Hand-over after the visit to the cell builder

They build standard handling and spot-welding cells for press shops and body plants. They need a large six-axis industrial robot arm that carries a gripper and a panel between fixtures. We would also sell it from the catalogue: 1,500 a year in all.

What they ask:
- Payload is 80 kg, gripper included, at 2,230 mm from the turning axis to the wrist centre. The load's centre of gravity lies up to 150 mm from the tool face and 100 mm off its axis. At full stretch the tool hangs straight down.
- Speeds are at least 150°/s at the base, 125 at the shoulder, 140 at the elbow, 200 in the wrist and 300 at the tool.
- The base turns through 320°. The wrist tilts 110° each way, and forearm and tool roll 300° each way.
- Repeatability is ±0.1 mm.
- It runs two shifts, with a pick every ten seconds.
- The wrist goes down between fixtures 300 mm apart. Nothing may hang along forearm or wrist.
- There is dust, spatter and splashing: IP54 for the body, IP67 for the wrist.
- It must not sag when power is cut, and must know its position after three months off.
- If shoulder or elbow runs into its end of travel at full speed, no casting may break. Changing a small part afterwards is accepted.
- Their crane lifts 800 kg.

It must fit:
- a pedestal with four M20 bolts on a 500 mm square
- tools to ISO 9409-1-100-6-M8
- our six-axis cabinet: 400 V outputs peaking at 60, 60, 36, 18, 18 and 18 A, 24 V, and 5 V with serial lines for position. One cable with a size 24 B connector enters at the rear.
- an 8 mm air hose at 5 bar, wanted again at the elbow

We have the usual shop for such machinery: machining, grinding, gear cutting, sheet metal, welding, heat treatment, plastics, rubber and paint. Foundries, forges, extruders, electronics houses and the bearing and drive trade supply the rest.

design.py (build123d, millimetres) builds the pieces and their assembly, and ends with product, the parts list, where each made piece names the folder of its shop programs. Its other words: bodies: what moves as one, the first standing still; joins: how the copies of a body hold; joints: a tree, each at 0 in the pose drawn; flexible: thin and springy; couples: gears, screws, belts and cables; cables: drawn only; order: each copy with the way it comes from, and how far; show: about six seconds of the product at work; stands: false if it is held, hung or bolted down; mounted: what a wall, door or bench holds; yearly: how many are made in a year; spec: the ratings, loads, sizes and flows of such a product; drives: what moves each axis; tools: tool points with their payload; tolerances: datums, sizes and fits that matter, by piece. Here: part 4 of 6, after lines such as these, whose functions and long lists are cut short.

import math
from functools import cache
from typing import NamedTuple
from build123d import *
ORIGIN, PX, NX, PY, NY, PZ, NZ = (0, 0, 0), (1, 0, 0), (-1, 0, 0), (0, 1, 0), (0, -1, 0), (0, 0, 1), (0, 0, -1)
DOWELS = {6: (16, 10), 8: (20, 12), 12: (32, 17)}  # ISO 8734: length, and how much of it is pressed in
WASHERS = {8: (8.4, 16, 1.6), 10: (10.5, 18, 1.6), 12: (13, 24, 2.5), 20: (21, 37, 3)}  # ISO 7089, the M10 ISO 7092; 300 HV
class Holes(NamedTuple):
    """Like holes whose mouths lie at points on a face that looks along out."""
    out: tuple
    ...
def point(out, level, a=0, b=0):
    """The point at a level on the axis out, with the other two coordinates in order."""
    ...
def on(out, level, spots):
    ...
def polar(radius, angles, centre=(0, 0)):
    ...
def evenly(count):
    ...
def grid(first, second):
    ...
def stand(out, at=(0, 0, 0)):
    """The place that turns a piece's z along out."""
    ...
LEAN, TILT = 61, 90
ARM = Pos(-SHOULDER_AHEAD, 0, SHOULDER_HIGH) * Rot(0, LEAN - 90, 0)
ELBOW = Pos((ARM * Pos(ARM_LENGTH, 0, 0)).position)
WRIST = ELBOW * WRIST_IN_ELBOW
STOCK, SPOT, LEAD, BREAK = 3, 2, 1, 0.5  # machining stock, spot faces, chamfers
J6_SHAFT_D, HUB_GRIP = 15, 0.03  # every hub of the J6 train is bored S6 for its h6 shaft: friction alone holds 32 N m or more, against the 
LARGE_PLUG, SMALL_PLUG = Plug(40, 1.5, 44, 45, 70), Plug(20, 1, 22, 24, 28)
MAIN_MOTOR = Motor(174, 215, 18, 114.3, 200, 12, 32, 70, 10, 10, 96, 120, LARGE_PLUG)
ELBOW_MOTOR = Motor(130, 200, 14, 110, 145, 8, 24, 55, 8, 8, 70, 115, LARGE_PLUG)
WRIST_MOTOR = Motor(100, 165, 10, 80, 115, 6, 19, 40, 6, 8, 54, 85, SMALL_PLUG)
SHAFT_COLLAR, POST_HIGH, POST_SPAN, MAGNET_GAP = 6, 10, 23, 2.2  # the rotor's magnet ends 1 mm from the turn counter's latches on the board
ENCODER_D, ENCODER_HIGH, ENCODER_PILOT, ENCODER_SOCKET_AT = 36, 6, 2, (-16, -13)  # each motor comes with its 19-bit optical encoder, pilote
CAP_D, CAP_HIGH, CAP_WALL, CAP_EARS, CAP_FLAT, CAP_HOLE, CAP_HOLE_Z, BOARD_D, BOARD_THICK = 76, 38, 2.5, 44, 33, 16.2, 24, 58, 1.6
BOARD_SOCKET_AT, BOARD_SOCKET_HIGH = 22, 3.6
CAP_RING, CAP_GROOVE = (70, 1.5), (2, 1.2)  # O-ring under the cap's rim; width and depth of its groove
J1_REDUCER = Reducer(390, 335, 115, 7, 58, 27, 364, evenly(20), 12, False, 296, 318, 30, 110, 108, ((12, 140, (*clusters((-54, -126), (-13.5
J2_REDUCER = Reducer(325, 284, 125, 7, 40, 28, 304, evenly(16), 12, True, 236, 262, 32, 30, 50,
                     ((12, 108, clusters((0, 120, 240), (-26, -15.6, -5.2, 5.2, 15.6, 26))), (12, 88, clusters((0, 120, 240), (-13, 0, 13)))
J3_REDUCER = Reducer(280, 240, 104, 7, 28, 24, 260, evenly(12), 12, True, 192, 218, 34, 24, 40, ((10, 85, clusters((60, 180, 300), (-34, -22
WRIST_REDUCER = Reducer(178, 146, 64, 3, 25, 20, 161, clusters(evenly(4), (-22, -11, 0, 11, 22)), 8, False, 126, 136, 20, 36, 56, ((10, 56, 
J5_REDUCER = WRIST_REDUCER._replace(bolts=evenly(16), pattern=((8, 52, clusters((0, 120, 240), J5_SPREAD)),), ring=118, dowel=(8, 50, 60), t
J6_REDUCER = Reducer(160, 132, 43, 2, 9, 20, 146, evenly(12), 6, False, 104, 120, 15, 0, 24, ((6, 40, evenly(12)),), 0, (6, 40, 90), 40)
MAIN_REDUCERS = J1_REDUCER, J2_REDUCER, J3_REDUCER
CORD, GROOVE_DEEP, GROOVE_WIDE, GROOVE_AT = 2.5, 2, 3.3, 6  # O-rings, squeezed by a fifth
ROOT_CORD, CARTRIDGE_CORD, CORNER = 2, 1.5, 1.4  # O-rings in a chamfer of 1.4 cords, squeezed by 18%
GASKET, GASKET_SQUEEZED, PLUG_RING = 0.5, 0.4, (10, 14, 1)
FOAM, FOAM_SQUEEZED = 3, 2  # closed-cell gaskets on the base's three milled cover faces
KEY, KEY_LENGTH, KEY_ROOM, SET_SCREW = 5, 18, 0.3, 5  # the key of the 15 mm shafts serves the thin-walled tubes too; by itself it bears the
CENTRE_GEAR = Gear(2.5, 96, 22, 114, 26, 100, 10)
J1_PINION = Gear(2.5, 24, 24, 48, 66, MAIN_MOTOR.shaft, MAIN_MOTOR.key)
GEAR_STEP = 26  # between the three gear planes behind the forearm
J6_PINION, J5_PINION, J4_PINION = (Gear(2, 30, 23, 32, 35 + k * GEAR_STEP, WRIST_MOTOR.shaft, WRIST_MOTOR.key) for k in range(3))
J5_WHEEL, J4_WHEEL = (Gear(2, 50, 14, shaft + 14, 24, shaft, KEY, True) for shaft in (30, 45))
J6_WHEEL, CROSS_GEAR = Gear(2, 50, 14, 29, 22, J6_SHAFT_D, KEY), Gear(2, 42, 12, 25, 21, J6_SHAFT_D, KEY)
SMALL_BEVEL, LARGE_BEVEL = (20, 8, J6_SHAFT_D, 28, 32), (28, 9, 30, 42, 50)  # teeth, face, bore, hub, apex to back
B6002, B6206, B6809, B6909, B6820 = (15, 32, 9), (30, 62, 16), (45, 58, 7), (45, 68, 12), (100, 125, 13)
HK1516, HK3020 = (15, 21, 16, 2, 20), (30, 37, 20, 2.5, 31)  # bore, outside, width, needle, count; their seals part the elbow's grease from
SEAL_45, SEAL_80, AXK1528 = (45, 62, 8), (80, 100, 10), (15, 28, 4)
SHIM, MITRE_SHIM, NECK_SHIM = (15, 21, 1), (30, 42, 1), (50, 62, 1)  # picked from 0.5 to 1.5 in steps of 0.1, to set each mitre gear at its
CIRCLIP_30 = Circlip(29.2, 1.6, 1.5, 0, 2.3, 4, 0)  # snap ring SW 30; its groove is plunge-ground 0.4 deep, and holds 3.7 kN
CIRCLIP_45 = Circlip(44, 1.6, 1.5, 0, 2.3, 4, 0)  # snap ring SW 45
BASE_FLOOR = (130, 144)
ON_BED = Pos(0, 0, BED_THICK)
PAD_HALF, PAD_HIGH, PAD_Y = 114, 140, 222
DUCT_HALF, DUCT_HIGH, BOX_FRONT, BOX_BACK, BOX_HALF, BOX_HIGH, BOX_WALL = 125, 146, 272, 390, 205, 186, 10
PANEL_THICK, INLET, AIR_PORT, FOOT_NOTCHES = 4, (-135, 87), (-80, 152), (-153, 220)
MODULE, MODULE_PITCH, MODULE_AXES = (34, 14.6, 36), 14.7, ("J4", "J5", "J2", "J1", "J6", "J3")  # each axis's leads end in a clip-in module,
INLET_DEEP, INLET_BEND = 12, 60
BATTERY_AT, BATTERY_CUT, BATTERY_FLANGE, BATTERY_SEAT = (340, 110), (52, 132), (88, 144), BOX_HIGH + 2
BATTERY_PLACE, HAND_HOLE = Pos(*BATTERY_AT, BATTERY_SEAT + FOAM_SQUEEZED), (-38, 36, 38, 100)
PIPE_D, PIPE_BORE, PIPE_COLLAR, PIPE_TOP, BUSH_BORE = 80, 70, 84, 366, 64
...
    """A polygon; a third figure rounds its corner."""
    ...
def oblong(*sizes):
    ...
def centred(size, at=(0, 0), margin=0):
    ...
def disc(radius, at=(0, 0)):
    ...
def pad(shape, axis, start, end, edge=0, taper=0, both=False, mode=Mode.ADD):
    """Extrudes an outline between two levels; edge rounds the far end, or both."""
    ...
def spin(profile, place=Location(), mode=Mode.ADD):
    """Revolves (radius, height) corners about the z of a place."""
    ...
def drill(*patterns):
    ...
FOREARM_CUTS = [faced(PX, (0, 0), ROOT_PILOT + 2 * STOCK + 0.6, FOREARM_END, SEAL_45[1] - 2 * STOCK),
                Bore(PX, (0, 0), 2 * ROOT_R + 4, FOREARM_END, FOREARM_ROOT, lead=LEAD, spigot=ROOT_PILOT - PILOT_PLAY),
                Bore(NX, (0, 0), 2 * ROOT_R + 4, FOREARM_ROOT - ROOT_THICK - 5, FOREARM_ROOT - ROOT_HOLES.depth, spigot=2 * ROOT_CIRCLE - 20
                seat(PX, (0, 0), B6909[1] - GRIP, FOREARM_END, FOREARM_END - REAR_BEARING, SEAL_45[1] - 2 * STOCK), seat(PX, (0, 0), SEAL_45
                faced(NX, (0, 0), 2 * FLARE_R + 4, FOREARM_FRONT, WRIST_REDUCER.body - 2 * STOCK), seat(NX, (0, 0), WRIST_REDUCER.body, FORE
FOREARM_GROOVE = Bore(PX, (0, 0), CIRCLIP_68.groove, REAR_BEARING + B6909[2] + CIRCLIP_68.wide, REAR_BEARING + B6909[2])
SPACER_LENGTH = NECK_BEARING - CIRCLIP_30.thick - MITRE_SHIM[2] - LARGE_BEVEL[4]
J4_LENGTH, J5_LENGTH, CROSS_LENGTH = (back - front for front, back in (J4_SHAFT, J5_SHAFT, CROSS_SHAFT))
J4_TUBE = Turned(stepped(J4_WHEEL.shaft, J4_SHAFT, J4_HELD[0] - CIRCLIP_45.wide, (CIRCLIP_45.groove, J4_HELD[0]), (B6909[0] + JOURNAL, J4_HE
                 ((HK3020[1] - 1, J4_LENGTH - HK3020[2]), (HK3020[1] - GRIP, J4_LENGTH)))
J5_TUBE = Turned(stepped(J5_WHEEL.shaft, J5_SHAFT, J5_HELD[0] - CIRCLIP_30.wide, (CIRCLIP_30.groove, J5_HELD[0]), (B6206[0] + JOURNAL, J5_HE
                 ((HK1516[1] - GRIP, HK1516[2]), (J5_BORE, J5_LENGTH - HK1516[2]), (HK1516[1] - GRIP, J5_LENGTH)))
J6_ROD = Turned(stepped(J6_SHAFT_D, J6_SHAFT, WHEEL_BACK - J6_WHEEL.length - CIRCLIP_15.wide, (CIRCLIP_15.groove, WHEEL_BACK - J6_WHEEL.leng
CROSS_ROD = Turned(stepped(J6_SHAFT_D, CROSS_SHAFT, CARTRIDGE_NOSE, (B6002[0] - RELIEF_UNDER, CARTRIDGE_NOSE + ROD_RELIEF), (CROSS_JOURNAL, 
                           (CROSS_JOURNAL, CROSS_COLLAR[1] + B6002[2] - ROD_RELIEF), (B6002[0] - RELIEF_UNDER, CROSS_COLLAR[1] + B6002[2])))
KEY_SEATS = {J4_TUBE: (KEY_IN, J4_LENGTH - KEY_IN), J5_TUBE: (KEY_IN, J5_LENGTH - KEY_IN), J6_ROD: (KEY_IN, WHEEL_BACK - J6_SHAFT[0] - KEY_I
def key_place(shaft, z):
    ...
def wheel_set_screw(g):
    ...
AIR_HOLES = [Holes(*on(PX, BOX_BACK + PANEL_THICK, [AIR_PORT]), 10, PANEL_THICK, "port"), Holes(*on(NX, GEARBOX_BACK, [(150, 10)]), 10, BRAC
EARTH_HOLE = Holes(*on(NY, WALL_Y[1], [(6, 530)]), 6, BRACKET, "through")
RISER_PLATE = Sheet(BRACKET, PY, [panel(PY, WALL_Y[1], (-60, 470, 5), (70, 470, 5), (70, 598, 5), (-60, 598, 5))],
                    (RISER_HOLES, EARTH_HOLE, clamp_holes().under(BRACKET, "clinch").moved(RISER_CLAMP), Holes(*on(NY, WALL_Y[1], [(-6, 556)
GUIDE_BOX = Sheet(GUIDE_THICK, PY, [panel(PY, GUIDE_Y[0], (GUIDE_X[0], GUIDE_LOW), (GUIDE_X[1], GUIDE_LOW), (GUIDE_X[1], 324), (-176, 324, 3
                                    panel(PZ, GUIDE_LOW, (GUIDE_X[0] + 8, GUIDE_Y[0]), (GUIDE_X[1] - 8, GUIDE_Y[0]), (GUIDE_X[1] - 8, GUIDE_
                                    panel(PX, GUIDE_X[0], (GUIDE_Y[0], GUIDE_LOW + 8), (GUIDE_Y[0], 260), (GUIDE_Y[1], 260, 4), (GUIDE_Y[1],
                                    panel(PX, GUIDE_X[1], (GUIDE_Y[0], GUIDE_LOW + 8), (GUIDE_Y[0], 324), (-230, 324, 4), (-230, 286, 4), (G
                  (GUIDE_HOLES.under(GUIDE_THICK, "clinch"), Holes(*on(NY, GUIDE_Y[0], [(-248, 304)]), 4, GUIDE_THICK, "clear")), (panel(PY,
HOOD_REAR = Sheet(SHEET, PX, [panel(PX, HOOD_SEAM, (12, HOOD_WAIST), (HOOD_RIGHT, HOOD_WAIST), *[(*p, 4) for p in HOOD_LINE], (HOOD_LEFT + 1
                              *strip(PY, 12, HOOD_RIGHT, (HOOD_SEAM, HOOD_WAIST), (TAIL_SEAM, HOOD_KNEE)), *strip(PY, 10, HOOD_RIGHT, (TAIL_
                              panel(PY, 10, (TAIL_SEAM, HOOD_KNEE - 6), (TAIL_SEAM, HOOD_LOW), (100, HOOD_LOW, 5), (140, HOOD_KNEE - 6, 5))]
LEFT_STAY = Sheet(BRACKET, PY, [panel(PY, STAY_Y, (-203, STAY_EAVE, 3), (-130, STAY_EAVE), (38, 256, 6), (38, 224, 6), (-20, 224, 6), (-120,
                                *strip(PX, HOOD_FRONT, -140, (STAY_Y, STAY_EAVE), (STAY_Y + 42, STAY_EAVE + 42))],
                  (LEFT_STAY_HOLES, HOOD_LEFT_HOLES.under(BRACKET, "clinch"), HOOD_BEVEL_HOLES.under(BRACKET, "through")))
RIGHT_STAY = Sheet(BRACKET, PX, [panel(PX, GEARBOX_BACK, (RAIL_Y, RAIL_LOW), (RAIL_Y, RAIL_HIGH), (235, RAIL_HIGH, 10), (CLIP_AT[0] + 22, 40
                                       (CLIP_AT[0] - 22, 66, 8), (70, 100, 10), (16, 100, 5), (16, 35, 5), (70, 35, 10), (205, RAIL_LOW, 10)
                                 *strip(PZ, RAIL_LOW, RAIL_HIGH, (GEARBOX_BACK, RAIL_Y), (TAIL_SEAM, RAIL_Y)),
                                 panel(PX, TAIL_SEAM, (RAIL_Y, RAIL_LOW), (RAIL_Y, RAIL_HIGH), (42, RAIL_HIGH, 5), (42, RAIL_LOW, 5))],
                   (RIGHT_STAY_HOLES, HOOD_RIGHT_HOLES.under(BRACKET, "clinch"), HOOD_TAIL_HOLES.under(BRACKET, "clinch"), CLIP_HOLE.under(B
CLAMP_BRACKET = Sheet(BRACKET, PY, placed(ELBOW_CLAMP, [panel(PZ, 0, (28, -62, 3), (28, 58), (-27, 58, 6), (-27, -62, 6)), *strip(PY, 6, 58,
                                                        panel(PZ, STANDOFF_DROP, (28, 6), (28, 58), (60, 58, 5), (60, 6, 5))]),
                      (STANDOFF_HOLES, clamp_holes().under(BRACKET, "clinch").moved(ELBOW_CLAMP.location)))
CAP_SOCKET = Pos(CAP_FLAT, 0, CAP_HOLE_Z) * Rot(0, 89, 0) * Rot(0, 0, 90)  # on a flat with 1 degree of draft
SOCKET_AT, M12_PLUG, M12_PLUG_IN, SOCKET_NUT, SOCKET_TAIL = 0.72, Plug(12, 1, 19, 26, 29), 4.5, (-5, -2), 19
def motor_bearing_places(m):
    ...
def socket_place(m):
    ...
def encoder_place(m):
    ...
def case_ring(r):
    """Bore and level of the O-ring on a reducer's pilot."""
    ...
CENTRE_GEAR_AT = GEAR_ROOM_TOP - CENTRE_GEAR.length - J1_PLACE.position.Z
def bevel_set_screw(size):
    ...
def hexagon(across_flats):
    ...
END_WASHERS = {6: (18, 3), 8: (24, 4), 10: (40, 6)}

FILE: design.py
@cache
def make_grease_nipple():
    with BuildPart() as nipple:
        spin([(0, -5.5), (4.4, -5.5), (5, -4.9), (5, 3), (3, 3), (2.45, 4.4), (2.45, 5.8), (3.25, 6.8), (3.25, 7.9), (1.6, 10.5), (1, 10.5), (1, 10), (0, 10)])
        pad(Rot(0, 0, 30) * hexagon(11), PZ, 0, 3)
        with Locations((0, 0, 9.6)):
            Sphere(0.9)  # the ball that closes it
        pad(disc(1.25), PZ, -5.5, 3, mode=Mode.SUBTRACT)
    return nipple.part


@cache
def make_air_fitting():
    with BuildPart() as fitting:
        spin([(3, -16), (4, -16), (4, -8), (5, -8), (5, 0), (10, 0), (10, 24), (8, 24), (8, 10), (3, 10)])
        with BuildSketch():
            RegularPolygon(11, 6, major_radius=False)
            Circle(9, mode=Mode.SUBTRACT)
        extrude(amount=14)
    return fitting.part


@cache
def make_buffer(b):
    stud, length, r, cap = BUFFER_STUD[0] / 2, BUFFER_STUD[1], b.d / 2, (b.high - b.stroke) / 2 - b.wall
    tube = [(r - 4, cap), (r, b.high / 2, 10), (r - 4, b.high - cap)]
    with BuildPart() as buffer:
        spin([(0, -length), (stud, -length), (stud, 0), (r, 0), (r, cap), *tube, (r - 4, b.high, 2), (0, b.high)])
        spin([(0, cap), *((x - b.wall, *rest) for x, *rest in tube), (0, b.high - cap)], mode=Mode.SUBTRACT)
        pad(hexagon(8), PZ, b.high - cap, b.high, mode=Mode.SUBTRACT)
    return buffer.part


@cache
def make_pipe_bush():
    with BuildPart() as bush:
        spin([(BUSH_BORE / 2, -20, 1), (PIPE_BORE / 2 - BREAK, -20), (PIPE_BORE / 2 + 0.04, -18), (PIPE_BORE / 2 + 0.04, 0), (PIPE_D / 2 - 1, 0), (PIPE_D / 2 - 1, 5, 1), (BUSH_BORE / 2, 5, 5)])
    return bush.part


def make_lead_clip():
    r = CLIP_BORE / 2 + CLIP_BAND
    with BuildPart() as clip:
        pad(oblong(-CLIP_WIDE / 2, -CLIP_WIDE / 2, CLIP_REACH, CLIP_WIDE / 2, 3), PZ, 0, CLIP_BAND)
        pad(disc(r, (CLIP_REACH, r + BREAK)), PY, -CLIP_WIDE / 2 - 2, CLIP_WIDE / 2 + 2, 1, both=True)
        pad(disc(CLIP_BORE / 2, (CLIP_REACH, r + BREAK)), PY, -CLIP_WIDE, CLIP_WIDE, mode=Mode.SUBTRACT)
        drill(CLIP_HOLE)
    return clip.part


@cache
def make_cable_tie(high):
    r, (across, along, head) = LINER_BORE / 2, TIE_HEAD
    with BuildPart() as tie:
        spin([(0, -TIE_FOOT[1]), (TIE_FOOT[0] / 2 - BREAK, -TIE_FOOT[1]), (TIE_FOOT[0] / 2 + 0.08, 1 - TIE_FOOT[1]), (TIE_FOOT[0] / 2 + 0.08, 0), (along / 2 - 1, 0), (along / 2 - 1, high - r), (0, high - r)])
        pad(disc(r + TIE_BAND, (0, high)), PX, -TIE_WIDE / 2, TIE_WIDE / 2)
        pad(oblong(-across / 2, high + r, across / 2, high + r + head, 1.5), PX, -along / 2, along / 2, 1, both=True)
        pad(disc(r + BREAK / 2, (0, high)), PX, -along, along, mode=Mode.SUBTRACT)
    return tie.part


def make_pipe_boot():
    skirt, neck = PIPE_D / 2 - 0.5, SLEEVE / 2
    with BuildPart() as boot:
        spin([(skirt + LEAD, -BOOT_SKIRT), (skirt + BOOT_WALL, -BOOT_SKIRT), (skirt + BOOT_WALL, 8, 3), (neck + BOOT_WALL, 20, 3), (neck + BOOT_WALL, BOOT_HIGH), (neck, BOOT_HIGH, 1), (neck, 19, 3), (skirt, 7, 1), (skirt, 2 - BOOT_SKIRT)])
    return boot.part


@cache
def make_earth_block():
    with BuildPart() as block:
        pad(oblong(-12, -15, 12, 15, 2), PZ, 0, 14, 1.5)
        pad(disc(3), PZ, 0, -6)
    return block.part


def make_inlet():
    with BuildPart() as inlet:
        pad(oblong(-21.5, -70, 21.5, 70, 4), PZ, 0, 5)
        pad(oblong(-21, -57, 21, 57, 4), PZ, 5, 29)
        pad(oblong(-17, -52, 17, 52, 3), PZ, 0, -INLET_DEEP)
        pad(oblong(*centred((MODULE[0], len(MODULE_AXES) * MODULE_PITCH))), PZ, -INLET_DEEP, 29, mode=Mode.SUBTRACT)
        drill(INLET_HOLES.moved(INLET_PLACE.inverse()))
    return inlet.part


@cache
def make_inlet_module():
    with BuildPart() as module:
        pad(oblong(*centred(MODULE[:2]), 1), PZ, 0, MODULE[2], BREAK)
    return module.part


def make_inlet_hood():
    with BuildPart() as hood:
        pad(outline((-60, 29), (60, 29), (60, 52), (52, 106, 6), (-52, 106, 6), (-60, 52)), PX, -21.5, 21.5, 3, both=True)
        for side in (-1, 1):  # the die's seam
            pad(oblong(-60, 64.5, 60, 65.5), PX, side * 21, side * 22, mode=Mode.SUBTRACT)
    return hood.part


def make_inlet_gland():
    with BuildPart() as gland:
        spin([(14, 106), (18, 106), (18, 128), (20, 128), (20, 144, 3), (14, 147)])
        with BuildSketch(Plane.XY.offset(106)):
            RegularPolygon(20, 6, major_radius=False)
            Circle(14, mode=Mode.SUBTRACT)
        extrude(amount=9)
    return gland.part


@cache
def make_inlet_latch():
    with BuildPart() as latch:
        pad(outline((36, 18, 4), (48, 16, 4), (68, 42, 2), (68, 52, 2), (56, 52, 4), (36, 40, 4)), PX, -24, 24)
        pad(disc(4, (42, 23)), PX, -26, 26, 1.5, both=True)  # the heads of its pivot rivets
        pad(oblong(-21.5, 0, 21.5, 60), PZ, 0, 60, mode=Mode.SUBTRACT)
    return latch.part


INLET_PLACE = stand(PX, (BOX_BACK + PANEL_THICK, *INLET))
MODULES = {axis: INLET_PLACE * Pos(0, (k - (len(MODULE_AXES) - 1) / 2) * MODULE_PITCH, -INLET_DEEP) for k, axis in enumerate(MODULE_AXES)}
CELL, CELLS_AT = (26, 50), grid((0,), (-42, -14, 14, 42))  # size C
LID_HOLES = Holes(*on(PZ, 16, grid((0,), (-62, 62))), 4, 4, "clear", (8, 4))


def make_battery_box():
    with BuildPart() as box:
        pad(oblong(*centred(BATTERY_FLANGE), 6), PZ, 0, 12)
        pad(oblong(*centred(BATTERY_CUT, margin=-2), 6), PZ, 0, -42)
        with BuildSketch(Plane.XY.offset(12)):
            with Locations(*CELLS_AT):
                Circle(CELL[0] / 2 + 0.3)
        extrude(amount=-CELL[1], mode=Mode.SUBTRACT)
        drill(BATTERY_HOLES, LID_HOLES.under(10, "through"))
    return box.part


def make_battery_lid():
    with BuildPart() as lid:
        pad(oblong(-29, -71, 29, 71, 6), PZ, 12, 20, 3)
        drill(LID_HOLES)
    return lid.part


@cache
def make_cell():
    with BuildPart() as cell:
        spin([(0, 0), (CELL[0] / 2, 0), (CELL[0] / 2, CELL[1] - 1.5), (3.5, CELL[1] - 1.5), (3.5, CELL[1]), (0, CELL[1])])
    return cell.part


@cache
def make_parallel_key():
    with BuildPart() as key:
        with BuildSketch():
            SlotOverall(KEY_LENGTH, KEY)
        extrude(amount=KEY)
    return key.part


# Where each copy stands, on which body, and in what order it goes in
PLACES, BODIES, JOINS, JOINTS, COUPLES, STANDARD = {}, {"base": []}, [], [], [], {}


def fit(piece, body, *places):
    first = len(PLACES.setdefault(piece, []))
    PLACES[piece] += [ON_BED * place for place in places]
    copies = [f"{piece}-{first + k + 1}" for k in range(len(places))]
    BODIES.setdefault(body, []).extend(copies)
    return copies


def xyz(vector):
    return [round(v, 4) for v in vector]


def spot(at):
    return xyz(ON_BED.position + at)


def way(place, direction=PZ):
    return (place * Pos(direction)).position - place.position


def put(copies, side, travel):
    return {"put": copies, "from": xyz(side), "travel": travel}


def first(copies):
    return {"put": copies}


def aside(name, steps, side, travel):
    return [{"group": name, "steps": steps}, put([f"@{name}"], side, travel)]


def screws(body, holes, length, *frames, locked=False, finish="blackened steel"):
    """Class 12.9; in aluminium M6, M8, M10 and M12 are drawn to 10, 20, 32 and 50 kN. Thread lock holds the short ones and those in a shaft's end, and seals those round a grease room."""
    name = f"Screw M{holes.size}x{length}" + " with thread lock" * (locked or length < 2.7 * holes.size)
    STANDARD[name] = {"bought": f"ISO4762 M{holes.size}x{length}", "finish": finish}
    seats = [s for frame in frames or [Location()] for s in holes.seats(frame)]
    return put(fit(name, body, *seats), way(seats[0]), length + 4)


def end_screw(body, size, length, shaft, level):
    return screws(body, Holes(PZ, [Vector(0, 0, level)], size, 0, "clear"), length, shaft, locked=True)


def o_ring(body, bore, place, cord=CORD):
    STANDARD[f"O ring {bore}x{cord}"] = {"bought": f"ORING {bore}x{cord}"}
    return fit(f"O ring {bore}x{cord}", body, place)


def washed(body, holes, length, frame=Location(), locked=False):
    """Screws on hardened washers, which keep the pressure on aluminium to 200 MPa."""
    seats, lift = holes.seats(frame), Pos(Vector(holes.out) * WASHERS[holes.size][2])
    return [put(fit(f"Washer M{holes.size}", body, *seats), way(seats[0]), length), screws(body, holes, length, frame * lift, locked=locked)]


def threaded(piece, body, holes, frame=Location(), travel=20):
    place, = holes.seats(frame)
    return put(fit(piece, body, place), way(place), travel)


def joined(copies, mate, how="press"):
    JOINS.extend([copy, mate, how] for copy in copies if mate)
    return copies


def dowels(body, holder, holes, frame=Location(), slotted=False):
    """Unless it is a slot, the last of the holes takes a diamond pin, relieved toward the round dowel before it or, where there is none, the joint's axis."""
    *rounds, last = holes.points
    out, sunk = -Vector(holes.out), Pos(0, 0, -DOWELS[holes.size][1])
    place = frame * Plane(last, x_dir=last - (rounds[0] if rounds else out * last.dot(out)), z_dir=out).location * sunk
    pins = [copy for at in rounds for copy in fit(f"Dowel {holes.size}", body, frame * stand(tuple(out), at) * sunk)] + fit(f"Dowel {holes.size}" if slotted else f"Diamond pin {holes.size}", body, place)
    return put(joined(pins, holder), way(place), 30)


def on_line(piece, body, level, side, travel):
    """A ring on the forearm's centre line."""
    return put(fit(piece, body, CENTRE_LINE * Pos(0, 0, level)), side, travel)


def thrust_bearing(place):
    """Between a gear on the J6 rod, where it stands, and the J5 tube."""
    return [*fit("Thrust bearing cage", "J6 shaft", place), *fit("Thrust bearing washer", "J5 shaft", flipped(place, AXK1528[2]))]


def plug(body, holes, frame):
    place, = holes.seats(frame)
    return [put(fit("Sealing ring", body, place), way(place), 10), put(fit("Grease plug", body, place * Pos(0, 0, PLUG_RING[2])), way(place), 20)]


def with_nuts(piece, sheet, body, frame=Location()):
    """The steps that press a sheet's nuts in from behind."""
    copy, = fit(piece, body, frame)
    rows = [[flipped(s, -h.depth) for s in h.seats(frame)] for h in sheet.holes if h.kind == "clinch"]
    return [first([copy]), *(put(joined(fit("Clinch nut", body, *row), copy), way(row[0]), 6) for row in rows)]


def hinge(name, parent, body, place, **more):
    JOINTS.append({"name": name, "type": "hinge", "on": parent, "moves": body, "at": spot(place.position), "axis": xyz(way(place)), **more})


def couple(follower, driver, ratio, copies, **more):
    COUPLES.append({"follows": follower, "drive": driver, "ratio": ratio, "between": copies, **more})


def bearing(number, size, place, outer, inner):
    """Both rings, each given as its body and the copy that it is pressed on, or None for a push fit."""
    return [*joined(fit(f"Bearing {number} outer ring", outer[0], place), outer[1]), *joined(fit(f"Bearing {number} inner ring", inner[0], place), inner[1])]


def needle_bearing(number, size, face, shaft, cage_body):
    place = face * Pos(0, 0, size[2] / 2)
    return [*joined(fit(f"Needle bearing {number} cup", shaft, place), f"{shaft}-1"), *fit(f"Needle bearing {number} cage", cage_body, place)]


def meshed(place, teeth, mate, mate_teeth, pitch_point):
    """The place of a gear, turned until its teeth lie in the gaps of its mate."""
    spots = [(p.inverse() * Pos(pitch_point)).position for p in (place, mate)]
    angles = [math.degrees(math.atan2(s.Y, s.X)) for s in spots]
    runs = [way(p).cross(pitch_point - p.position) for p in (place, mate)]
    pitches = math.copysign(1, runs[0].dot(runs[1])) * angles[1] * mate_teeth / 360 + 0.5
    return place * Rot(0, 0, (angles[0] - pitches * 360 / teeth) % (360 / teeth))


def spur_meshed(place, gear, mate, mate_gear):
    return meshed(place, gear.teeth, mate, mate_gear.teeth, (place.position * mate_gear.radius + mate.position * gear.radius) / (gear.radius + mate_gear.radius))


def flipped(place, z):
    return place * Pos(0, 0, z) * Rot(180, 0, 0)


def reducer(name, r, case_body, case, carrier_body, carrier, *inputs):
    """A reducer as it is sold, with the O-rings on its pilot and in its output face, and a pin in case and carrier."""
    s, (ring, level) = stack(r), case_ring(r)
    unit = [*fit(f"{name} case", case_body, case), *fit(f"{name} oil seal", case_body, flipped(case, -r.nose)),
            *fit(f"{name} main bearing", case_body, case * Pos(0, 0, -r.plate), case * Pos(0, 0, s.rear - s.bearing)),
            *fit(f"{name} carrier", carrier_body, carrier), *fit(f"{name} disc", carrier_body, carrier * Pos(0, 0, s.rear), flipped(carrier, -r.plate)),
            *fit(f"{name} crank", carrier_body, *[carrier * Pos(at) for at in polar(s.orbit, (60, 180, 300))])]
    face = [put(o_ring(carrier_body, r.ring, carrier * Pos(0, 0, -GROOVE_DEEP / 2)), way(carrier), 70)] if r.ring else []
    return [first([*unit, *inputs]), put(o_ring(case_body, ring, case * Pos(0, 0, level)), -way(case), r.length), *face,
            dowels(case_body, unit[0], case_pin(r), case, r in MAIN_REDUCERS), dowels(carrier_body, f"{name} carrier-1", carrier_pin(r), carrier, r in MAIN_REDUCERS)]


def encoder(axis, body, place):
    """The encoder's lead is plugged on the board, and the socket's as the cap is shut, which then stays sealed."""
    board, socket = place * Pos(0, 0, POST_HIGH) * Rot(0, 0, 180), place * CAP_SOCKET
    cap = [first(fit("Encoder cap", body, place)), put(fit("Encoder socket", body, socket), way(socket), 25), put(fit("Encoder socket nut", body, socket * Pos(0, 0, -CAP_WALL - SOCKET_NUT[1])), -way(socket), 20)]
    return [put(fit("Encoder board", body, board), way(place), 30), screws(body, BOARD_HOLES, 8, board), put(o_ring(body, CAP_RING[0], place * Pos(0, 0, -CAP_GROOVE[1] / 2), CAP_RING[1]), way(place), 30),
            *aside(f"{axis} encoder cap", cap, way(place), 40), screws(body, CAP_HOLES, 12, place)]


PLUGS, ENCODERS, DRIVES = {}, {}, {}
CARRIED = {"J5": ["J4"], "J6": ["J4", "J5"]}  # the axes that a wrist drive passes through


def motor(axis, name, m, body, place, shaft, outlets, head, screw):
    """A motor with its encoder, its two plugs, whose cables leave along outlets, and head, the steps that dress its shaft."""
    chain = [body, *(f"{axis} rotor with {other}" for other in CARRIED.get(axis, ())), rotor := f"{axis} rotor"]
    for parent, child in zip(chain, chain[1:]):
        hinge(child, parent, child, place)
    unit = [*fit(f"{name} stator", body, place), *fit(f"{name} rotor", rotor, shaft), *fit(f"{name} windings", body, place), *fit(f"{name} brake", body, place), *fit(f"{name} encoder", body, place * encoder_place(m)),
            *(fit(f"{name} bearing", holder, place * p)[0] for holder, p in zip([body, *chain][-3:], motor_bearing_places(m)))]
    DRIVES[axis] = unit[:2]
    seal, ENCODERS[axis] = put(o_ring(body, m.ring, place * Pos(0, 0, -GROOVE_DEEP / 2)), way(place), m.reach + 5), (body, place * encoder_place(m))
    plugs, sockets = [], (place * socket_place(m), place * encoder_place(m) * CAP_SOCKET * Pos(0, 0, -M12_PLUG_IN))
    for kind, piece, size, socket, outlet in zip(("power", "feedback"), ("Power plug" if m.plug is SMALL_PLUG else "Large power plug", "Encoder plug"), (m.plug, M12_PLUG), sockets, outlets):
        turned = Plane(socket.position, x_dir=outlet, z_dir=way(socket)).location
        PLUGS[axis, kind] = turned * Pos(size.out, 0, size.axis)
        plugs.append(put(fit(piece, body, turned), way(socket), 14))
    return [*aside(f"{axis} motor", [first(unit), *encoder(axis, *ENCODERS[axis]), seal, *head], -way(place), 130), screws(body, motor_holes(m), screw, place, locked=True), *plugs]


def pinion(axis, g, m, shaft, screw):
    rotor, end = f"{axis} rotor", SHAFT_COLLAR + g.length
    return [put(fit(f"{axis} pinion", rotor, flipped(shaft, end)), way(shaft), m.reach + 5), put(fit(f"End washer M{m.end_screw}", rotor, shaft * Pos(0, 0, end)), way(shaft), 10),
            end_screw(rotor, m.end_screw, screw, shaft, end + END_WASHERS[m.end_screw][1])]


def input_gear(axis, m, shaft):
    rotor = f"{axis} rotor"
    return [put(fit(f"{axis} reducer input gear", rotor, shaft), way(shaft), m.reach + 5), end_screw(rotor, m.end_screw, 25, shaft, m.reach + 6)]


def key(body, place):
    return put(fit("Parallel key", body, place), way(place), 6)


def keyed(body, rod, place, end):
    return key(body, place * key_place(rod.outside[0][0], KEY_SEATS[rod][end]))


def set_screw(body, hub, shaft, holes):
    place = hub * stand(PY, (0, shaft / 2 + 5, holes.points[0].Z))
    return put(fit("Set screw with thread lock", body, place), way(place), 12)


def shim(name, body, place, level):
    return put(fit(name, body, place * Pos(0, 0, level)), -way(place), 50)


def mitre(name, size, body, place, pressed_on=None):
    return [put(joined(fit(name, body, place), pressed_on), -way(place), 30), set_screw(body, place, size[2], bevel_set_screw(size))]


def wheel(axis, g, rod, line, start, plane):
    body, hub = f"{axis} shaft", flipped(line, WHEEL_BACK - plane * GEAR_STEP)
    steps = [keyed(body, rod, line * Pos(0, 0, start), 1), put(joined(fit(f"{axis} wheel", body, hub), None if g.set_screw else f"{body}-1"), PX, 100)]
    return [*steps, set_screw(body, hub, g.shaft, wheel_set_screw(g))] if g.set_screw else steps


def cartridge(body, seat, line, sealed=False):
    """A cross shaft with its bearings and both gears, pressed together on the bench and put into the tilting housing's left leg. Each bearing is pressed by its inner ring, and slides in its seat."""
    nose, rod = seat * Pos(0, 0, CARTRIDGE_NOSE), line * Pos(0, 0, CROSS_SHAFT[0])
    hinge(body, "hand", body, line)
    shaft, = fit("Cross shaft", body, rod)
    front, rear = (bearing(6002, B6002, seat * Pos(0, 0, z), ("hand", None), (body, shaft)) for z in (CARTRIDGE_NOSE, CROSS_COLLAR[1]))
    steps = [first([shaft]), put(front, PY, 40), shim("Shim ring", body, line, SMALL_BEVEL[4]), keyed(body, CROSS_ROD, rod, 0), *mitre("Small mitre gear", SMALL_BEVEL, body, line, shaft),
             put(fit("Bearing cartridge", "hand", nose), NY, 90), put(rear, NY, 40), keyed(body, CROSS_ROD, rod, 1), put(joined(fit("Cross gear", body, flipped(line, CROSS_GEAR_BACK)), shaft), NY, 40),
             put(fit("End washer M6", body, line * Pos(0, 0, CROSS_GEAR_BACK)), NY, 20), end_screw(body, 6, 12, line, CROSS_GEAR_BACK + END_WASHERS[6][1])]
    if sealed:
        steps.append(put(o_ring("hand", CARTRIDGE_D, seat * Pos(0, 0, -LEG_FLOOR - CARTRIDGE_CORD / 2), CARTRIDGE_CORD), PY, 80))
    return [*aside(body, steps, NY, 130), screws("hand", CARTRIDGE_HOLES, 16, nose, locked=True) | {"travel": 40}]


def lined(piece, body, place, along=(0,), travel=60, liner="Clamp liner"):
    """The liner goes round the laid harness first. A strip of adhesive tape under the saddle's crown, which peels off in service, keeps it from creeping out."""
    saddles = fit(piece, body, place)
    liners = joined(fit(liner, body, *[place * Pos(x, 0, 0) for x in along]), saddles[0], "glue")
    return [put(liners, way(place), travel), put(saddles, way(place), travel)]


def clamp(body, length, *places):
    return [*(step for place in places for step in lined("Harness clamp", body, place)), screws(body, clamp_holes(), length, *places)]


J1_RATIO, J2_RATIO, J3_RATIO, WRIST_RATIO, J6_RATIO = 35, 171, 145, 59, 41  # the reducers'
CENTRE_LINE = WRIST * stand(PX)
J1_ROTOR = spur_meshed(J1_MOTOR_PLACE, J1_PINION, J1_PLACE, CENTRE_GEAR)
J3_MOTOR_PLACE = ELBOW * J3_MOTOR_IN_ELBOW
WRIST_MOTOR_PLACES = [ELBOW * place for place in WRIST_MOTORS_IN_ELBOW]
WRIST_ROTORS = [spur_meshed(place, J6_PINION, CENTRE_LINE, J6_WHEEL) for place in WRIST_MOTOR_PLACES]
J4_PLACE, J5_PLACE, J6_PLACE = WRIST * J4_IN_WRIST, WRIST * J5_IN_WRIST, WRIST * J6_IN_WRIST
UPPER_SEAT, LOWER_SEAT = (WRIST * place for place in CARTRIDGES_IN_WRIST)
J5_LINE = meshed(WRIST * stand(PY), LARGE_BEVEL[0], CENTRE_LINE, LARGE_BEVEL[0], WRIST.position + Vector(1, 1, 0))
UPPER_LINE = meshed(UPPER_SEAT, SMALL_BEVEL[0], CENTRE_LINE, SMALL_BEVEL[0], WRIST.position + Vector(1, -1, 0))
LOWER_LINE = spur_meshed(LOWER_SEAT * Rot(0, 0, 90), CROSS_GEAR, UPPER_LINE, CROSS_GEAR)
J6_LINE = meshed(stand(NZ, LOWER_SEAT.position), SMALL_BEVEL[0], LOWER_LINE, SMALL_BEVEL[0], LOWER_SEAT.position + Vector(0, -1, -1))

hinge("J1", "base", "turret", J1_PLACE, range=[-180, 180])
hinge("J2", "turret", "lower arm", J2_PLACE, range=[LEAN - 88, LEAN + 153])
hinge("J3", "lower arm", "elbow", ELBOW * stand(PY), range=[LEAN - 82, LEAN + 140])
hinge("J4", "elbow", "wrist", CENTRE_LINE, range=[-360, 360])
hinge("J5", "wrist", "hand", WRIST * stand(PY), range=[TILT - 125, TILT + 125])
hinge("J6", "hand", "flange", J6_PLACE, range=[-360, 360])
hinge("centre gear", "turret", "centre gear", J1_PLACE)
hinge("J4 shaft", "elbow", "J4 shaft", CENTRE_LINE)
hinge("J5 shaft", "wrist", "J5 shaft", CENTRE_LINE)
hinge("J6 shaft with J5", "wrist", "J6 shaft with J5", CENTRE_LINE)
hinge("J6 shaft", "J6 shaft with J5", "J6 shaft", CENTRE_LINE)
hinge("J5 input", "wrist", "J5 input", J5_LINE)
hinge("J6 input", "hand", "J6 input", J6_LINE)

BASE_STEPS = [
    first(fit("Base plate", "base", Location())),
    dowels("base", "Base plate-1", BASE_PINS),
    put(fit("Base", "base", Location()), PZ, 40),
    *washed("base", ANCHOR_HOLES, 65),
    *aside("pipe with bushes", [first(joined(fit("Cable pipe", "base", Pos(0, 0, BASE_FLOOR[0])), "Base-1")),
                                *(put(joined(fit("Pipe bush", "base", stand(out, (0, 0, z))), "Cable pipe-1"), out, 30) for out, z in ((NZ, BASE_FLOOR[0]), (PZ, PIPE_TOP)))], PZ, 80),
    *aside("J1 reducer", [*reducer("J1 reducer", J1_REDUCER, "base", J1_PLACE, "turret", J1_PLACE, *fit("J1 reducer input sleeve", "centre gear", J1_PLACE)),
                          put(fit("Centre gear", "centre gear", J1_PLACE * Pos(0, 0, CENTRE_GEAR_AT)), PZ, 80),  # its bearing is pressed on the bench, with the sleeve's lower end on the anvil
                          put(bearing(6820, B6820, Pos(0, 0, GEAR_ROOM_TOP), ("turret", None), ("centre gear", "J1 reducer input sleeve-1")), PZ, 60)], PZ, 240),
    screws("base", J1_CASE_HOLES, 50),
    threaded("Taper plug", "base", BASE_PORT)]
TURRET_STEPS = [
    *aside("turret with seal", [first(fit("Turret", "turret", Location())), put(joined(fit("Lip seal 80", "turret", flipped(Location(), PIPE_SEAL + SEAL_80[2])), "Turret-1"), NZ, 90)], PZ, 120),
    screws("turret", J1_CARRIER_HOLES, 90),
    *motor("J1", "Main motor", MAIN_MOTOR, "turret", J1_MOTOR_PLACE, J1_ROTOR, (NY, NY), pinion("J1", J1_PINION, MAIN_MOTOR, J1_ROTOR, 25), 35),
    *aside("J2 reducer", reducer("J2 reducer", J2_REDUCER, "turret", J2_CASE_PLACE, "lower arm", J2_PLACE), NY, 200),
    screws("turret", J2_CASE_HOLES, 100),
    *motor("J2", "Main motor", MAIN_MOTOR, "turret", J2_MOTOR_PLACE, J2_MOTOR_PLACE, (NY, PZ), input_gear("J2", MAIN_MOTOR, J2_MOTOR_PLACE), 35),
    *(threaded("Grease nipple", "turret", holes) for holes in TURRET_PORTS), threaded("Shoulder buffer", "turret", FORWARD_BUFFER_HOLE)]
ARM_STEPS = [
    *aside("arm with stops", [first(fit("Lower arm", "lower arm", ARM)),
                              put(joined(fit("Core plug", "lower arm", *[ARM * stand(PY, point(PY, ARM_BACK, *at)) for at in CORE_WINDOWS]), "Lower arm-1"), PY, 20),
                              threaded("Shoulder buffer", "lower arm", REAR_BUFFER_HOLE, ARM), *(threaded("Elbow buffer", "lower arm", hole, ARM) for hole in J3_BUFFER_HOLES)], NY, 60),
    screws("lower arm", J2_CARRIER_HOLES, 55, ARM),
    *(step for holes in ARM_PORTS for step in plug("lower arm", holes, ARM))]

ELBOW_STEPS = [
    *aside("elbow with reducer", [first(fit("Elbow housing", "elbow", ELBOW)), *aside("J3 reducer", reducer("J3 reducer", J3_REDUCER, "elbow", ELBOW * J3_IN_ELBOW, "lower arm", ARM * J3_IN_ARM), NY, 130),
                                  *washed("elbow", J3_CASE_HOLES, 90, ELBOW), put(bearing(6002, B6002, CENTRE_LINE * Pos(0, 0, J6_BEARING), ("elbow", "Elbow housing-1"), ("J6 shaft", None)), NX, 130),
                                  *(threaded(piece, "elbow", holes, ELBOW) for piece, holes in zip(("Grease nipple", "Grease nipple", "Taper plug"), ELBOW_PORTS))], PY, 120),
    *(screws("lower arm", holes, length, ARM) for holes, length in zip(J3_CARRIER_HOLES, (45, 50))),
    *motor("J3", "Elbow motor", ELBOW_MOTOR, "elbow", J3_MOTOR_PLACE, J3_MOTOR_PLACE, (NX, NX), input_gear("J3", ELBOW_MOTOR, J3_MOTOR_PLACE), 30)]
J4_TUBE_PLACE, J5_TUBE_PLACE, J6_ROD_PLACE = (CENTRE_LINE * Pos(0, 0, ends[0]) for ends in (J4_SHAFT, J5_SHAFT, J6_SHAFT))
FOREARM_STEPS = [
    first(fit("Forearm", "elbow", WRIST)),
    put(o_ring("elbow", ROOT_PILOT, CENTRE_LINE * Pos(0, 0, FOREARM_ROOT + ROOT_CORD / 2), ROOT_CORD), PX, 20),
    put(joined(fit("Lip seal 45", "elbow", CENTRE_LINE * Pos(0, 0, REAR_BEARING - SEAL_45[2] - 2)), "Forearm-1"), PX, 40),
    put(joined(fit("Lip seal 45", "elbow", flipped(CENTRE_LINE, FOREARM_CUTS[-1].floor)), "Forearm-1"), NX, 60),
    *aside("outer shaft", [first(fit("J4 shaft", "J4 shaft", J4_TUBE_PLACE)), put(needle_bearing("HK3020", HK3020, J4_TUBE_PLACE * Pos(0, 0, J4_LENGTH - HK3020[2]), "J4 shaft", "J4 shaft"), PX, 30),
                           on_line("Tube circlip", "J4 shaft", J4_HELD[0] - CIRCLIP_45.thick, PX, 70),
                           put(bearing(6909, B6909, CENTRE_LINE * Pos(0, 0, REAR_BEARING), ("elbow", "Forearm-1"), ("J4 shaft", "J4 shaft-1")), PX, 70),
                           on_line("Tube circlip", "J4 shaft", J4_HELD[1], PX, 50)], PX, 600),
    on_line("Root circlip", "elbow", FOREARM_GROOVE.floor, PX, 50), keyed("J4 shaft", J4_TUBE, J4_TUBE_PLACE, 0),
    *aside("J4 reducer", reducer("Wrist reducer", WRIST_REDUCER, "elbow", J4_PLACE, "wrist", J4_PLACE, *fit("Wrist reducer input sleeve", "J4 shaft", flipped(CENTRE_LINE, J4_OUTPUT))), NX, 50),
    screws("elbow", J4_CASE_HOLES, 35, WRIST), threaded("Grease nipple", "elbow", FOREARM_PORT, WRIST),
    *aside("middle shaft", [first(fit("J5 shaft", "J5 shaft", J5_TUBE_PLACE)),
                            *(put(needle_bearing("HK1516", HK1516, J5_TUBE_PLACE * Pos(0, 0, z), "J5 shaft", "J6 shaft with J5"), side, 20) for z, side in ((0, NX), (J5_LENGTH - HK1516[2], PX))),
                            on_line("Neck circlip", "J5 shaft", J5_HELD[1], NX, 70), put(bearing(6206, B6206, CENTRE_LINE * Pos(0, 0, NECK_BEARING), ("wrist", None), ("J5 shaft", "J5 shaft-1")), NX, 70),
                            on_line("Neck circlip", "J5 shaft", J5_HELD[0] - CIRCLIP_30.thick, NX, 50), on_line("Neck shim", "wrist", NECK_FLOOR, NX, 50),
                            on_line("Neck shim", "wrist", J5_HELD[1], PX, 740), on_line("Neck sleeve", "wrist", J5_HELD[1] + NECK_SHIM[2], PX, 740),
                            shim("Mitre shim", "J5 shaft", CENTRE_LINE, LARGE_BEVEL[4] + SPACER_LENGTH), keyed("J5 shaft", J5_TUBE, J5_TUBE_PLACE, 0),
                            on_line("Neck spacer", "J5 shaft", LARGE_BEVEL[4], NX, 50), *mitre("Large mitre gear", LARGE_BEVEL, "J5 shaft", CENTRE_LINE)], NX, 660),
    *aside("inner shaft", [first(fit("J6 shaft", "J6 shaft", J6_ROD_PLACE)), put(thrust_bearing(CENTRE_LINE * Pos(0, 0, SMALL_BEVEL[4])), NX, 30), keyed("J6 shaft", J6_ROD, J6_ROD_PLACE, 0),
                           *mitre("Small mitre gear", SMALL_BEVEL, "J6 shaft", CENTRE_LINE, "J6 shaft-1")], NX, 850),
    *wheel("J4", J4_WHEEL, J4_TUBE, CENTRE_LINE, J4_SHAFT[0], 2), *wheel("J5", J5_WHEEL, J5_TUBE, CENTRE_LINE, J5_SHAFT[0], 1),
    put(thrust_bearing(flipped(CENTRE_LINE, J6_CIRCLIP - SHIM[2])), PX, 50), on_line("Shim ring", "J6 shaft", J6_CIRCLIP - SHIM[2], PX, 50),  # this shim is picked to leave 0.05 of end play
    on_line("Circlip", "J6 shaft", J6_CIRCLIP, PX, 50), *wheel("J6", J6_WHEEL, J6_ROD, CENTRE_LINE, J6_SHAFT[0], 0)]
UPPER_ARM_STEPS = [
    dowels("elbow", "Elbow housing-1", ROOT_PIN, WRIST), *aside("forearm with shafts", FOREARM_STEPS, NX, 150), *washed("elbow", ROOT_HOLES, 35, WRIST, locked=True),
    *(step for axis, g, place, shaft, screw, outlet in zip(("J4", "J5", "J6"), (J4_PINION, J5_PINION, J6_PINION), WRIST_MOTOR_PLACES, WRIST_ROTORS, (70, 45, 25), (PY, PZ, PZ))
      for step in motor(axis, "Wrist motor", WRIST_MOTOR, "elbow", place, shaft, (NX, outlet), pinion(axis, g, WRIST_MOTOR, shaft, screw), 20))]
ON_GASKET = WRIST * Pos(0, -GASKET_SQUEEZED, 0)
WRIST_STEPS = [
    put(fit("Wrist body", "wrist", WRIST), NX, 190), *washed("wrist", J4_CARRIER_HOLES, 35, WRIST, locked=True), threaded("Taper plug", "wrist", HEAD_PORT, WRIST),  # friction holds 1,600 N m here and 1,850 at J5
    put(bearing(6809, B6809, flipped(UPPER_SEAT, -HEAD_BEARING), ("wrist", "Wrist body-1"), ("hand", None)), NY, 40), put(fit("Head circlip", "wrist", UPPER_SEAT * Pos(0, 0, -HEAD_BEARING)), NY, 30),
    put(joined(fit("Lip seal 45", "wrist", flipped(UPPER_SEAT, -HEAD_LEFT)), "Wrist body-1"), NY, 30),
    *aside("tilting housing with plug", [first(fit("Tilting housing", "hand", WRIST)), threaded("Taper plug", "hand", PLATE_PORT, WRIST)], NX, 200),
    *aside("J5 reducer", [*reducer("J5 reducer", J5_REDUCER, "hand", J5_PLACE, "wrist", WRIST * J5_CARRIER_IN_WRIST, *fit("J5 reducer input shaft", "J5 input", flipped(J5_LINE, J5_OUTPUT))),
                          shim("Mitre shim", "J5 input", J5_LINE, LARGE_BEVEL[4]), key("J5 input", J5_LINE * key_place(LARGE_BEVEL[2], LARGE_BEVEL[4] + MITRE_SHIM[2] - KEY_IN)),
                          *mitre("Large mitre gear", LARGE_BEVEL, "J5 input", J5_LINE)], PY, 90),
    screws("wrist", J5_CARRIER_HOLES, 70, WRIST, locked=True),
    put(fit("End cover", "hand", WRIST), PY, 40), *washed("hand", J5_CASE_HOLES, 60, WRIST), *plug("hand", END_COVER_PORT, WRIST),
    *cartridge("upper cross shaft", UPPER_SEAT, UPPER_LINE, sealed=True), *cartridge("lower cross shaft", LOWER_SEAT, LOWER_LINE),
    put(fit("Side gasket", "hand", WRIST * stand(NY, (0, LEG_FACE, 0))), NY, 30),
    put(fit("Side cover", "hand", ON_GASKET), NY, 30), screws("hand", SIDE_COVER_HOLES, 20, ON_GASKET, locked=True), *plug("hand", SIDE_COVER_PORT, ON_GASKET),
    *aside("J6 reducer", [*reducer("J6 reducer", J6_REDUCER, "hand", J6_PLACE, "flange", J6_PLACE, *fit("J6 reducer input shaft", "J6 input", J6_LINE * Pos(0, 0, -J6_OUTPUT - CROSS_DROP))),
                          shim("Shim ring", "J6 input", J6_LINE, SMALL_BEVEL[4]), key("J6 input", J6_LINE * key_place(J6_SHAFT_D, MITRE_TIP + KEY_IN)),
                          *mitre("Small mitre gear", SMALL_BEVEL, "J6 input", J6_LINE, "J6 reducer input shaft-1")], NZ, 70),
    screws("hand", J6_CASE_HOLES, 35, WRIST),
    put(fit("Tool flange", "flange", J6_PLACE), NZ, 20), screws("flange", FLANGE_SCREW_HOLES, 16, J6_PLACE)]
BASE_LINER, BASE_SADDLE = lined("Harness clamp", "base", BASE_CLAMP, travel=240)
DRESS_STEPS = [
    put(joined(fit("Pipe boot", "base", Pos(0, 0, PIPE_TOP)), "Cable pipe-1"), PZ, 40),
    BASE_LINER, {"put": BASE_SADDLE["put"], "path": [[140, 0, 0], [0, 0, 10], [100, 0, 0]]}, screws("base", clamp_holes(), 12, BASE_CLAMP),
    *aside("riser", [*with_nuts("Riser plate", RISER_PLATE, "turret"), *clamp("turret", 10, RISER_CLAMP), threaded("Earth block", "turret", EARTH_HOLE)], PY, 30), screws("turret", RISER_HOLES, 12),
    *clamp("turret", 12, POST_CLAMP),
    {"put": joined(fit("Raised cable tie", "turret", *TIE_HOLES.seats()), "Turret-1"), "path": [[0, 0, 50], [0, -120, 0]]},
    put(joined(fit("Cable tie", "elbow", *END_TIE_HOLE.seats(ELBOW)), "Elbow housing-1"), PZ, 12),
    put(fit("Guide bracket", "turret", Location()), NY, 80), screws("turret", EAR_HOLES, 16),
    *aside("guide box", with_nuts("Guide box", GUIDE_BOX, "turret"), NY, 80), screws("turret", GUIDE_HOLES, 12),
    *clamp("lower arm", 10, *(ARM * place for place in CLAMPS_IN_ARM)),
    *lined("Harness guard", "lower arm", ARM * GUARD_IN_ARM, [side * (GUARD_LENGTH - CLAMP_LENGTH) / 2 for side in (-1, 1)]), screws("lower arm", GUARD_HOLES, 10, ARM * GUARD_IN_ARM),
    screws("elbow", ELBOW_BOSS_HOLE, 12, ELBOW), *aside("left stay", with_nuts("Left stay", LEFT_STAY, "elbow", ELBOW), NY, 80), screws("elbow", LEFT_STAY_HOLES, 16, ELBOW),
    *aside("right stay", with_nuts("Right stay", RIGHT_STAY, "elbow", ELBOW), PY, 280), screws("elbow", RIGHT_STAY_HOLES, 16, ELBOW), threaded("Air fitting", "elbow", AIR_HOLES[1], ELBOW),
    *lined("Lead clamp", "elbow", ELBOW * COMB_IN_ELBOW, travel=30, liner="Lead comb"), screws("elbow", clamp_holes(), 10, ELBOW * COMB_IN_ELBOW),
    put(fit("Lead clip", "elbow", ELBOW * CLIP_IN_ELBOW), PX, 20), screws("elbow", CLIP_HOLE, 12, ELBOW * CLIP_IN_ELBOW),
    *aside("hood", [first(fit("Hood", "elbow", ELBOW)), *aside("hood rear", with_nuts("Hood rear", HOOD_REAR, "elbow", ELBOW), PX, 130)], PX, 400),
    *(screws("elbow", holes, 10, ELBOW) for holes in (HOOD_LEFT_HOLES, HOOD_RIGHT_HOLES, HOOD_TAIL_HOLES, HOOD_TIE_HOLES)), screws("elbow", HOOD_BEVEL_HOLES, 6, ELBOW),
    *aside("clamp bracket", with_nuts("Clamp bracket", CLAMP_BRACKET, "elbow", ELBOW), NY, 60), screws("elbow", STANDOFF_HOLES, 12, ELBOW), *clamp("elbow", 10, ELBOW * ELBOW_CLAMP.location),
    *aside("turret cover", [first(fit("Turret cover", "turret", Location())), put(joined(fit("Turret cover side", "turret", Location()), "Turret cover-1", "weld"), PY, 20)], PY, 280),  # TIG corner seam
    *(screws("turret", holes, 12) for holes in COVER_HOLES),
    threaded("Earth block", "base", BASE_EARTH_HOLE, travel=120), put(fit("Cell fuse", "base", stand(PY, FUSE_AT)), PX, 70),
    put(fit("Panel gasket", "base", stand(PX, (BOX_BACK - FOAM_SQUEEZED, 0, 0))), PX, 30), put(fit("Connector panel", "base", Location()), PX, 30),
    screws("base", PANEL_HOLES, 16), threaded("Air fitting", "base", AIR_HOLES[0]),
    *aside("inlet", [first(fit("Inlet connector", "base", INLET_PLACE)), *(put(fit("Inlet module", "base", place), PX, 60) for place in MODULES.values())], PX, 40), screws("base", INLET_HOLES, 10),
    put([*fit("Connector hood", "base", INLET_PLACE), *fit("Connector gland", "base", INLET_PLACE), *fit("Connector latch", "base", INLET_PLACE, INLET_PLACE * Rot(0, 0, 180))], PX, 40),
    put(fit("Battery gasket", "base", Pos(*BATTERY_AT, BATTERY_SEAT)), PZ, 30), put(fit("Battery box", "base", BATTERY_PLACE), PZ, 60), screws("base", BATTERY_HOLES, 25, BATTERY_PLACE),
    put(fit("Cell", "base", *[BATTERY_PLACE * Pos(*at, 12 - CELL[1]) for at in CELLS_AT]), PZ, 60),
    put(fit("Battery lid", "base", BATTERY_PLACE), PZ, 20), screws("base", LID_HOLES, 12, BATTERY_PLACE),
    put(fit("Plate gasket", "base", stand(NY, (0, -PAD_Y, 0))), NY, 20), put(fit("Side plate", "base", Location()), NY, 20), screws("base", SIDE_PLATE_HOLES, 12, finish="zinc steel")]
joined(["Hood rear-1"], "Hood-1", "weld")  # TIG corner seam

# Each motor, gear and shaft follows its axis
SPUR = J6_WHEEL.teeth / J6_PINION.teeth
couple("centre gear", "J1", J1_RATIO, ["J1 reducer input sleeve-1", "J1 reducer carrier-1"], unit=True)
couple("J1 rotor", "centre gear", CENTRE_GEAR.teeth / J1_PINION.teeth, ["J1 pinion-1", "Centre gear-1"])
couple("J2 rotor", "J2", J2_RATIO, ["J2 reducer input gear-1", "J2 reducer crank-1"], unit=True)
couple("J3 rotor", "J3", J3_RATIO, ["J3 reducer input gear-1", "J3 reducer crank-1"], unit=True)
couple("J4 shaft", "J4", WRIST_RATIO, ["Wrist reducer input sleeve-1", "Wrist reducer carrier-1"], unit=True)
couple("J4 rotor", "J4 shaft", SPUR, ["J4 pinion-1", "J4 wheel-1"])
couple("J5 input", "J5", 1 - WRIST_RATIO, ["J5 reducer input shaft-1", "J5 reducer case-1"], unit=True)
couple("J5 shaft", "J5 input", -1, ["Large mitre gear-1", "Large mitre gear-2"])
couple("J5 rotor", "J5 shaft", SPUR, ["J5 pinion-1", "J5 wheel-1"])
couple("J6 input", "J6", J6_RATIO, ["J6 reducer input shaft-1", "J6 reducer carrier-1"], unit=True)
couple("lower cross shaft", "J6 input", -1, ["Small mitre gear-3", "Small mitre gear-4"])
couple("upper cross shaft", "lower cross shaft", -1, ["Cross gear-1", "Cross gear-2"])
couple("J6 shaft", "upper cross shaft", -1, ["Small mitre gear-1", "Small mitre gear-2"])
couple("J6 rotor", "J6 shaft", SPUR, ["J6 pinion-1", "J6 wheel-1"])
# The wrist is a differential: the J5 and J6 trains turn with J4 too, and the J6 train with J5. The bearing under each takes that share of the turn
couple("J5 rotor with J4", "J4", SPUR, ["J5 pinion-1", "J5 wheel-1"])
couple("J6 rotor with J4", "J4", SPUR, ["J6 pinion-1", "J6 wheel-1"])
couple("J6 shaft with J5", "J5", 1, ["Small mitre gear-1", "Small mitre gear-2"])
couple("J6 rotor with J5", "J6 shaft with J5", SPUR, ["J6 pinion-1", "J6 wheel-1"])


# Harness
def run(body, frame, *points):
    return [(body, (frame * Pos(p)).position) for p in points]


def headings(line):
    steps = [(b - a).normalized() for (_, a), (_, b) in zip(line, line[1:])]
    return [(a + b).normalized() for a, b in zip(steps[:1] + steps, steps + steps[-1:])]


def cable(d, finish, line):
    return {"d": d, "finish": finish, "through": [[body, spot(at), xyz(heading)] for (body, at), heading in zip(line, headings(line))]}


def strand(offset, count=None, core=False):
    """The line of one cable in the bundle; the core takes the middle once the turret's leads have left it."""
    across, line, parted = Vector(1, 0, -2), [], len(AT_INLET + IN_PIPE) + 2
    for (body, at), heading in zip(TRUNK, headings(TRUNK)):
        across = (across - heading * across.dot(heading)).normalized()
        line.append((body, at + across * offset[0] + heading.cross(across) * offset[1]))
    return line[:parted] + TRUNK[parted:] if core else line[:count]


def held(body, clamp, side=1):
    """Straight through a clamp's liner."""
    return run(body, clamp, *[(end * (CLAMP_LENGTH / 2 + LINER_PROUD), 0, CLAMP_HIGH / 2) for end in (-side, side)])

def combed(lead, rise=0):
    """Round from the sleeve's end, and straight through the comb."""
    (y, z, _), end = COMB[lead], COMB_LENGTH / 2
    turning = [(*at, z + up) for at, up in zip(polar(y + COMB_TURN, (150, 120, 90), (-end, -COMB_TURN)), (rise, rise / 3, 0))]
    return [(COMB_IN_ELBOW * Pos(at)).position for at in (*turning, (0, y, z), (end, y, z))]


def clipped(across, up):
    return [(CLIP_IN_ELBOW * Pos(CLIP_REACH + across, end * CLIP_WIDE, CLIP_BORE / 2 + CLIP_BAND + BREAK + up)).position for end in (1, -1)]


def at_module(axis, across):
    return run("base", MODULES[axis], *[(x, 0, z) for x, z in polar(INLET_BEND, (180, 195, 220, 250), (across + INLET_BEND, 0))])


def power(axis, d, offset, body, frame, count, *branch, core=False):
    return cable(d, "black rubber", [*at_module(axis, -7), *strand(offset, count, core), *run(body, frame, *branch), *run(body, PLUGS[axis, "power"], (14, 0, 0), ORIGIN)])


def feedback(axis, offset, body, frame, count, *branch):
    return cable(6, "black rubber", [*at_module(axis, 10), *strand(offset, count), *run(body, frame, *branch), *run(body, PLUGS[axis, "feedback"], (8, 0, 0), ORIGIN)])


HERE, HARNESS_Y = Location(), CLAMP_Y - CLAMP_HIGH / 2
# The leads lie in a slack loop behind the base's clamp, so that the inlet can be drawn out and its modules unclipped; the panel then comes off without them
AT_INLET = run("base", HERE, (319, -28, 77), *[(*at, BASE_CLAMP_Z) for at in polar(65, (0, 45, 90, 135), (253, 26))])
# J1 twists the 690 mm between the base's clamp and the riser's; no lead leaves the sleeve there
IN_PIPE = [*held("base", BASE_CLAMP, -1), *run("base", HERE, (171, -70, 68), (115, -91, 56), (55, -66, 46), (14, -20, 64), (0, 0, BASE_FLOOR[0] - 12)),
           *run("turret", HERE, (0, 0, 170), (0, 0, PIPE_TOP), (0, 0, PIPE_TOP + BOOT_HIGH + 5), (0, -10, 452)), *held("turret", RISER_CLAMP, -1)]
ON_TURRET = [*run("turret", HERE, (14, -20, 602), (60, -20, 624), (118, -21, 610), (170, -24, 582), (200, -32, 520), (198, -38, 460)), *held("turret", POST_CLAMP, -1),
             *run("turret", HERE, (194, -55, 320), (189, -110, 306), (125, -170, 307), (35, -202, 314), (-50, -190, 321), *[(*at, TABLE_HIGH + 6 + TIE_HIGH) for at in TIES_ON_TURRET], (-170, -196, 323), (-212, -222, 332))]
ON_ARM = [*run("lower arm", ARM, (-7, -228, -87), (-22, -226, -31), (-6, -224, 17), (42, HARNESS_Y, 45), (105, HARNESS_Y, 47)), *held("lower arm", ARM * CLAMPS_IN_ARM[0]),
          *run("lower arm", ARM, (ARM_GUARD, HARNESS_Y, HARNESS_V)), *held("lower arm", ARM * CLAMPS_IN_ARM[1]), *run("lower arm", ARM, (768, -236, 29), (812, -280, 22))]
# The loop stands out from the elbow: 440 mm lie between its two clamps, which J3 takes 397 apart at most
ON_ELBOW = [*run("elbow", ELBOW, (-44, -322, 26), (-46, -322, 80), (-78, -276, 112), (-120, -212, 143)), *held("elbow", ELBOW * ELBOW_CLAMP.location),
            *run("elbow", ELBOW, (-218, -180, 256), (-240, -156, 315), (-244, -112, 358), (-246, -40, 365))]
# The leads are cable made for flexing, and lie loose in their cloth sleeve, whose line bends on 63 mm at the least, with J3 folded. J3's 12 mm lead lies on that line, and the thinner ones round it: none bends on less than five diameters
TRUNK = [*AT_INLET, *IN_PIPE, *ON_TURRET, *ON_ARM, *ON_ELBOW]
LAY, EARTH = polar(19, evenly(11)), "#7fb41e plastic"
AT_TURRET, AT_ELBOW = ("turret", HERE, len(AT_INLET + IN_PIPE)), ("elbow", ELBOW, None)
AT_EARTH, AT_CELLS, AT_CELLS_RETURN = (run("base", INLET_PLACE, (*at, -INLET_DEEP), (*at, -INLET_DEEP - 8)) for at in ((0, -48), (0, 42), (7, 42)))
ENCODER_LEAD = [Vector(ENCODER_SOCKET_AT).normalized() * radius + Vector(0, 0, z) for radius, z in (
    (ENCODER_D / 2, 3), (26, 3), (32, 9), (32, 18), (26.5, 24), (math.hypot(*ENCODER_SOCKET_AT), 19), (math.hypot(*ENCODER_SOCKET_AT), POST_HIGH + BOARD_THICK + BOARD_SOCKET_HIGH))]
CABLES = [
    cable(SLEEVE, "#9a9a96 fabric", TRUNK[len(AT_INLET):]),  # the sleeve lies flat over the elbow
    cable(28, "black rubber", run("base", INLET_PLACE, (0, 0, 106), (0, 0, 147), (0, -2, 170), (0, -25, 230), (0, -62, 275))),
    power("J1", 14, (7.2, 0), *AT_TURRET, (-15, -7, 589), (-49, -1, 606), (-101, 3, 589), (-127, 23, 538)),
    power("J2", 14, (-7.2, 0), *AT_TURRET, (-15, -21, 595), (-57, -21, 619), (-129, -9, 603), (-165, 18, 512), (-182, 62, 458)),
    feedback("J1", LAY[3], *AT_TURRET, (-26, -22, 570), (-42, 8, 584), (-50, 50, 598), (-54, 90, 602)),
    feedback("J2", LAY[4], *AT_TURRET, (-24, -33, 578), (-64, -12, 578), (-100, 36, 562), (-150, 58, 556), (-215, 140, 535), (-250, 235, 530), (-265, 264, 510)),
    power("J3", 12, LAY[1], *AT_ELBOW, *combed("J3 power", 10), (-156, 81, 349), (-141, 96, 347), (-136, 120, 340), (-141, 152, 316), (-148, 170, 272), *clipped(4.3, 0), (-146, 170, 160), (-126, 163, 124), core=True),
    feedback("J3", LAY[2], *AT_ELBOW, *combed("J3 feedback", 14), (-152, 67, 355), (-122, 98, 353), (-124, 146, 328), (-136, 163, 272), *clipped(-4, 5.5), (-132, 172, 170), (-100, 215, 112), (-66, 236, 62)),
    power("J4", 8, LAY[8], *AT_ELBOW, *combed("J4 power"), (-158, 27, 345), (-142, 14, 337), (-130, 1, 308), (-126, 0, 262), (-125, -7, 236), (-114, -44, 213)),
    feedback("J4", LAY[6], *AT_ELBOW, *combed("J4 feedback", 2), (-150, 27, 354), (-60, 4, 343), (10, 0, 300), (22, 4, 244)),
    power("J5", 8, LAY[9], *AT_ELBOW, *combed("J5 power"), (-150, 44, 344), (-116, 70, 340), (-113, 106, 329), (-114, 126, 304), (-104, 132, 288)),
    feedback("J5", LAY[7], *AT_ELBOW, *combed("J5 feedback"), (-150, 44, 355), (-60, 86, 350), (5, 108, 345)),
    power("J6", 8, LAY[10], *AT_ELBOW, *combed("J6 power", 1), (-152, 56, 345), (-127, 80, 340), (-125, 114, 323), (-136, 134, 270), (-126, 138, 190)),
